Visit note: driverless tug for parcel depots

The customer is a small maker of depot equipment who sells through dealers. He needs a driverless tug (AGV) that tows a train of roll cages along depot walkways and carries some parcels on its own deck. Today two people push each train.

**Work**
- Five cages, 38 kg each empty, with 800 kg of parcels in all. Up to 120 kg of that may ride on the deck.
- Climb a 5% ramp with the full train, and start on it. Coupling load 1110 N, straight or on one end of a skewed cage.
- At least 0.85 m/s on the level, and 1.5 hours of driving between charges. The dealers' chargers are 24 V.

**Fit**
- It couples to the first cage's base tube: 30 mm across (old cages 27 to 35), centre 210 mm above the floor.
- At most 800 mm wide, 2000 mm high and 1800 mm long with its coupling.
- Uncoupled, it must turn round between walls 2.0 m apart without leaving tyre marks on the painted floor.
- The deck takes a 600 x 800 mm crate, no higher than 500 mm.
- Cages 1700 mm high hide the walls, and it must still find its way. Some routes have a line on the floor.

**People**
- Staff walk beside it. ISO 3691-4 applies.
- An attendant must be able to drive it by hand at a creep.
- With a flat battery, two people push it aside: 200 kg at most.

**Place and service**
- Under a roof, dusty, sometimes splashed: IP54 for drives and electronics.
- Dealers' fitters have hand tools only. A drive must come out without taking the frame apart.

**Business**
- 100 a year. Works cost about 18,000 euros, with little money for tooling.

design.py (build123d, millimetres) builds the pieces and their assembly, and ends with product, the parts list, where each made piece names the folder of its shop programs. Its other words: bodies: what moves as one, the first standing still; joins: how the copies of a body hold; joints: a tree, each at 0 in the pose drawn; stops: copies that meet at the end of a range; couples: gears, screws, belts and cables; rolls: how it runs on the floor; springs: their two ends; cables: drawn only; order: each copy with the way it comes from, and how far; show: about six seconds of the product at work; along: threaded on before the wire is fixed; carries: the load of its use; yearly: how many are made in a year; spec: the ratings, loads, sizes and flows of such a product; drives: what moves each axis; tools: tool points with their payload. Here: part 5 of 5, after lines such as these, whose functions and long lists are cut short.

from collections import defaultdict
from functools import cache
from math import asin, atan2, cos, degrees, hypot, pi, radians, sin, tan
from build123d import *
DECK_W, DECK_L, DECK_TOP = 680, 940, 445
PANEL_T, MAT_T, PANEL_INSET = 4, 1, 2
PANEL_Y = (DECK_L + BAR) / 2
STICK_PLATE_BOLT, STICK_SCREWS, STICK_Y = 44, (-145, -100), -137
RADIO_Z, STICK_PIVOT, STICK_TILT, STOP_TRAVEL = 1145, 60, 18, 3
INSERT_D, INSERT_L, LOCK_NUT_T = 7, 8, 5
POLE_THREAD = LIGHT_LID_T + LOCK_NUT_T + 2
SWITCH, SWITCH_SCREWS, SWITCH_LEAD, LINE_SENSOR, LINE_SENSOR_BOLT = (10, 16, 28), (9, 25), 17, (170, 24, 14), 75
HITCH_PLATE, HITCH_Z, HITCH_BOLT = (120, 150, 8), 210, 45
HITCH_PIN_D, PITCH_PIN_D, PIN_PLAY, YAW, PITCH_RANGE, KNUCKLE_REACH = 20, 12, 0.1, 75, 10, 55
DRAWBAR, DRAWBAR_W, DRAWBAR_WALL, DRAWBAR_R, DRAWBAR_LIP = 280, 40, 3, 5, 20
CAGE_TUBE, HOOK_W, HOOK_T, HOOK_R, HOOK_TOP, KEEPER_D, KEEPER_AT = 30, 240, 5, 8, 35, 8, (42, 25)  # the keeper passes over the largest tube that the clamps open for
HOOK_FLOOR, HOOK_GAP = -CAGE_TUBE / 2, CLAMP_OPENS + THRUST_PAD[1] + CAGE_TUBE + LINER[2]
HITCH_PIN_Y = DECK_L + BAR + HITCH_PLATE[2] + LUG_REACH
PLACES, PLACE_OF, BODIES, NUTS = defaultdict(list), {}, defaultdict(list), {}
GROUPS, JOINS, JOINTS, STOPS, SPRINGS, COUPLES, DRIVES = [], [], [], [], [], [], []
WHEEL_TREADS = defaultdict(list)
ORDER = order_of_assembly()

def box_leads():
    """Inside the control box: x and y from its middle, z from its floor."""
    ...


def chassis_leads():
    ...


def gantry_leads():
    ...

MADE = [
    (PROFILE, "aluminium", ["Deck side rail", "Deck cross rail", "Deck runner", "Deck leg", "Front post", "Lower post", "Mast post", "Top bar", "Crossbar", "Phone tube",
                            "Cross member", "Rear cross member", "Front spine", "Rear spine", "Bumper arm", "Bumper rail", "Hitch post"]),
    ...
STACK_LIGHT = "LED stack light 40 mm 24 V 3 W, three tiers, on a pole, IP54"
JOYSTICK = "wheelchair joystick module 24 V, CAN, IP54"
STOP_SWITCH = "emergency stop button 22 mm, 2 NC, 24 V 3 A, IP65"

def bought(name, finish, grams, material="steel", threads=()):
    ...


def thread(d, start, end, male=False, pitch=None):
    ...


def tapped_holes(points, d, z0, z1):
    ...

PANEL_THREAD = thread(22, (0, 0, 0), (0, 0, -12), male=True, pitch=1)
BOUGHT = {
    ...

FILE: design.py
    "Line sensor": bought("optical line sensor bar 24 V 1 W, CAN, IP65", "black plastic", 90, "ABS"),
    "Bumper switch": bought("sealed plunger switch 24 V 3 A, held shut", "black plastic", 12, "PA6",
                            [thread(3, (-SWITCH[0] / 2, 0, -z), (SWITCH[0] / 2, 0, -z)) for z in SWITCH_SCREWS]),
    "Joystick housing": bought(JOYSTICK, "#232326 plastic", 480, "ABS", tapped_holes([(0, y) for y in STICK_SCREWS], 4, 0, 9)),
    "Joystick lever": bought(JOYSTICK, "#2c2c2c plastic", 40, "ABS"),
    "Phone": bought("smartphone 6.1 inch 5 V 7 W, IP68, the robot's display", "#dcd8ee plastic", 170, "glass"),
    "Phone holder": bought("phone cradle with a clamp for 28 mm tube", "black plastic", 140, "PA6"),
    "Aerial": bought("whip aerial 2.4 GHz", "black plastic", 25, "ABS", [thread(5, (0, 0, 0), (0, 0, -5), male=True)]),
    "Radio": bought("Wi-Fi radio module, Ethernet with PoE, 2 W, IP65", "#232326 plastic", 60, "ABS"),
    "Light pole": bought(STACK_LIGHT, "aluminium", 110, "aluminium", [thread(20, (0, 0, 0), (0, 0, -POLE_THREAD), male=True, pitch=1.5)]),
    "Light base": bought(STACK_LIGHT, "#ece9e0 plastic", 60, "PC"),
    "Green lamp": bought(STACK_LIGHT, "#18d890 plastic", 30, "PC"),
    "Amber lamp": bought(STACK_LIGHT, "#f0a030 plastic", 30, "PC"),
    "Red lamp": bought(STACK_LIGHT, "#d03040 plastic", 30, "PC"),
    "Light cap": bought(STACK_LIGHT, "#ece9e0 plastic", 8, "PC"),
    "Stop switch": bought(STOP_SWITCH, "#e0b020 plastic", 40, "PA6", [PANEL_THREAD]),
    "Stop button": bought(STOP_SWITCH, "#c8302c plastic", 12, "PA6"),
    **{name: bought(f"lock nut M{d} x {pitch}", "black plastic", 2, "PA6", [thread(d, (0, 0, 0), (0, 0, LOCK_NUT_T), pitch=pitch)])
       for name, d, pitch in (("Stop nut", 22, 1), ("Panel nut", 22, 1), ("Pole nut", 20, 1.5), ("Gland nut", 12, 1.5), ("Socket nut", 20, 1.5),
                              ("Large socket nut", 32, 1.5))}}

product = {
    "name": "Cart-towing AGV",
    "yearly": 100,
    "pieces": {**{name: {"folder": name.lower().replace(" ", "_"), "material": material, "finish": finish} for material, finish, names in MADE for name in names},
               **BOUGHT},
    "bodies": {"frame": BODIES["frame"], **BODIES},
    "joins": JOINS,
    "joints": JOINTS,
    "stops": STOPS,
    "couples": COUPLES,
    "springs": SPRINGS,
    "drives": DRIVES,
    "rolls": {"along": [0, -1, 0], "wheels": [[wheel, *treads] for wheel, treads in WHEEL_TREADS.items()]},
    "tools": [{"on": "Deck mat-1", "at": [0, PANEL_Y, DECK_TOP + PANEL_T + MAT_T], "payload_kg": 120}],
    # Rails
    #   24 V power: two 12 V batteries in series, 125 A terminal fuse, 100 A fuse, main switch, contactor; 50 A rated, 75 A peak, on 16 mm2
    #   24 V control: from the main switch through a 10 A fuse to the safety board, 4 A, and back to the controller's minus
    #   12 V, 2 A and 5 V, 2 A: converters on the safety board, for the computer, the phone and the board's own controller
    # Loads and inputs
    #   left and right motor, 25 A rated and 37 A peak: controller channels 1 and 2, each by its 10 mm cable
    #   encoders and Hall sensors: controller inputs, by each motor's 6 mm cable; looped on to the safety controller's speed monitor
    #   brakes, 0.4 A each: controller's brake outputs, fed from a safety output, in the same 6 mm cables
    #   contactor coil, 0.17 A: a safety output, which clamps it at 60 V for a fast drop; its mirror contact is read back before each start
    #   precharge: relay and 22 ohm on the board, 1.1 A at most, for a second before the contactor closes
    #   quick stop and both torque-off channels of the motor controller: safety outputs, the torque-off ones delayed
    #   stop button (two channels), reset button, front safety scanner (two outputs, field choice): safety controller, by junction block and trunk
    #   precharge relay and field choice: safety outputs; the two state lines to the board: signal outputs
    #   flank scanners, 0.25 A each: slaves of the front one, whose outputs they switch; supply and link by their 5 mm leads to the junction block
    #   mode switch and the charging socket's inhibit contacts, two channels each: safety controller, by their leads in the box
    #   bumper switches: safety controller, one on each channel, by their 3 mm leads
    #   top and front scanner's scans, and the radio: computer, by 100 Mbit Ethernet through the switch; the phone talks by Wi-Fi, and its lead charges it
    #   line sensor and joystick: computer, by CAN at 250 kbit/s through the junction block, the trunk and the board
    #   stack light: the board's lamp driver, by its grey lead, the junction block and the trunk
    # Stopping: the full train is 1140 kg and rolls with 220 N, a slope of 5% adds 560 N, the empty tug grips to 890 N, and the controls react in 0.1 s
    #   Warning field: the computer slows the train to 0.3 m/s.
    #   Protective field: a quick stop. The motors brake at 0.5 m/s2, with 350 N on the level and 700 N at most, so that the tyres keep rolling.
    #     Torque-off and the brakes follow at standstill; the contactor stays shut, and the train starts again when the field has been clear for 2 s.
    #   Stop button: the same ramp; then torque-off, brakes and contactor, until it is pulled out and reset.
    #   The brakes close on turning wheels only if the supply fails, the monitored ramp isn't kept, or the bumper is hit; these too wait for a reset.
    #   The front field is measured from the bumper, the foremost piece, and sized for the way downhill: 1.8 m at 0.97 m/s, where the train
    #     stops in 1.04 m on the level and 1.59 m downhill. To dock, it is cut back to 0.15 m and no further, at a monitored 0.15 m/s: 38 and 51 mm.
    #   The flank fields reach 0.35 m beyond the wheels in a turn. The sides' speeds differ by 0.3 m/s at most; the nose then swings on by 0.11 m.
    #   The bumper finds what lies under the front field. From 0.15 m/s the brakes stop the train in 27 mm, downhill in 38, of its stroke of 60.
    #   Reset acts when the button is let go after 0.2 to 2 s, and bridges nothing: a jammed button or a shorted lead only keeps the robot standing.
    #   Manual mode, by the key at the rear: the joystick drives at 0.15 m/s while it is held, with the fields off. With the bumper pressed, only backward.
    #   A plug in the charging socket holds torque-off and the brakes on in both modes, until it is out and the reset button has been pressed.
    "cables": [*box_leads(), *chassis_leads(), *gantry_leads()],
    "order": [*GROUPS, *ORDER],
    "show": [{"light": True, "seconds": 0.4},
             {"move": {"roll": 700, "hitch yaw": 45, "joystick.tilt": STICK_TILT}, "seconds": 1.6},
             {"move": {"roll": 1400, "hitch yaw": -45, "hitch pitch": 8}, "seconds": 1.6},
             {"move": {"roll": 1900, "hitch yaw": 0, "hitch pitch": 0, "joystick.tilt": 0}, "seconds": 1.2},
             {"move": {"roll": 1940, "bumper": 40}, "seconds": 0.6},
             {"move": {"roll": 1800, "bumper": 0, "joystick.tilt": -STICK_TILT / 2}, "seconds": 1}],
    "carries": [{"on": ["Deck mat-1"], "newtons": 1200}],
    "spec": {"grams": 150000,
             "volts": 24, "ip": 54,  # of the drives and all electronics; the vented battery bay is for use under a roof
             # The drives pull 1290 N. Empty, the tyres grip to 890 N: a train climbs 5%, and starts there at full rate with 40 kg on the deck.
             "loads": [{"on": "Cage hook-1", "newtons": 1110, "way": [0, 1, 0], "at": [x, HITCH_PIN_Y + KNUCKLE_REACH + DRAWBAR + HOOK_T + HOOK_GAP, HITCH_Z]}
                       for x in (0, HOOK_W / 2 - HOOK_T)]}}  # a straight pull, and a skewed cage on one end
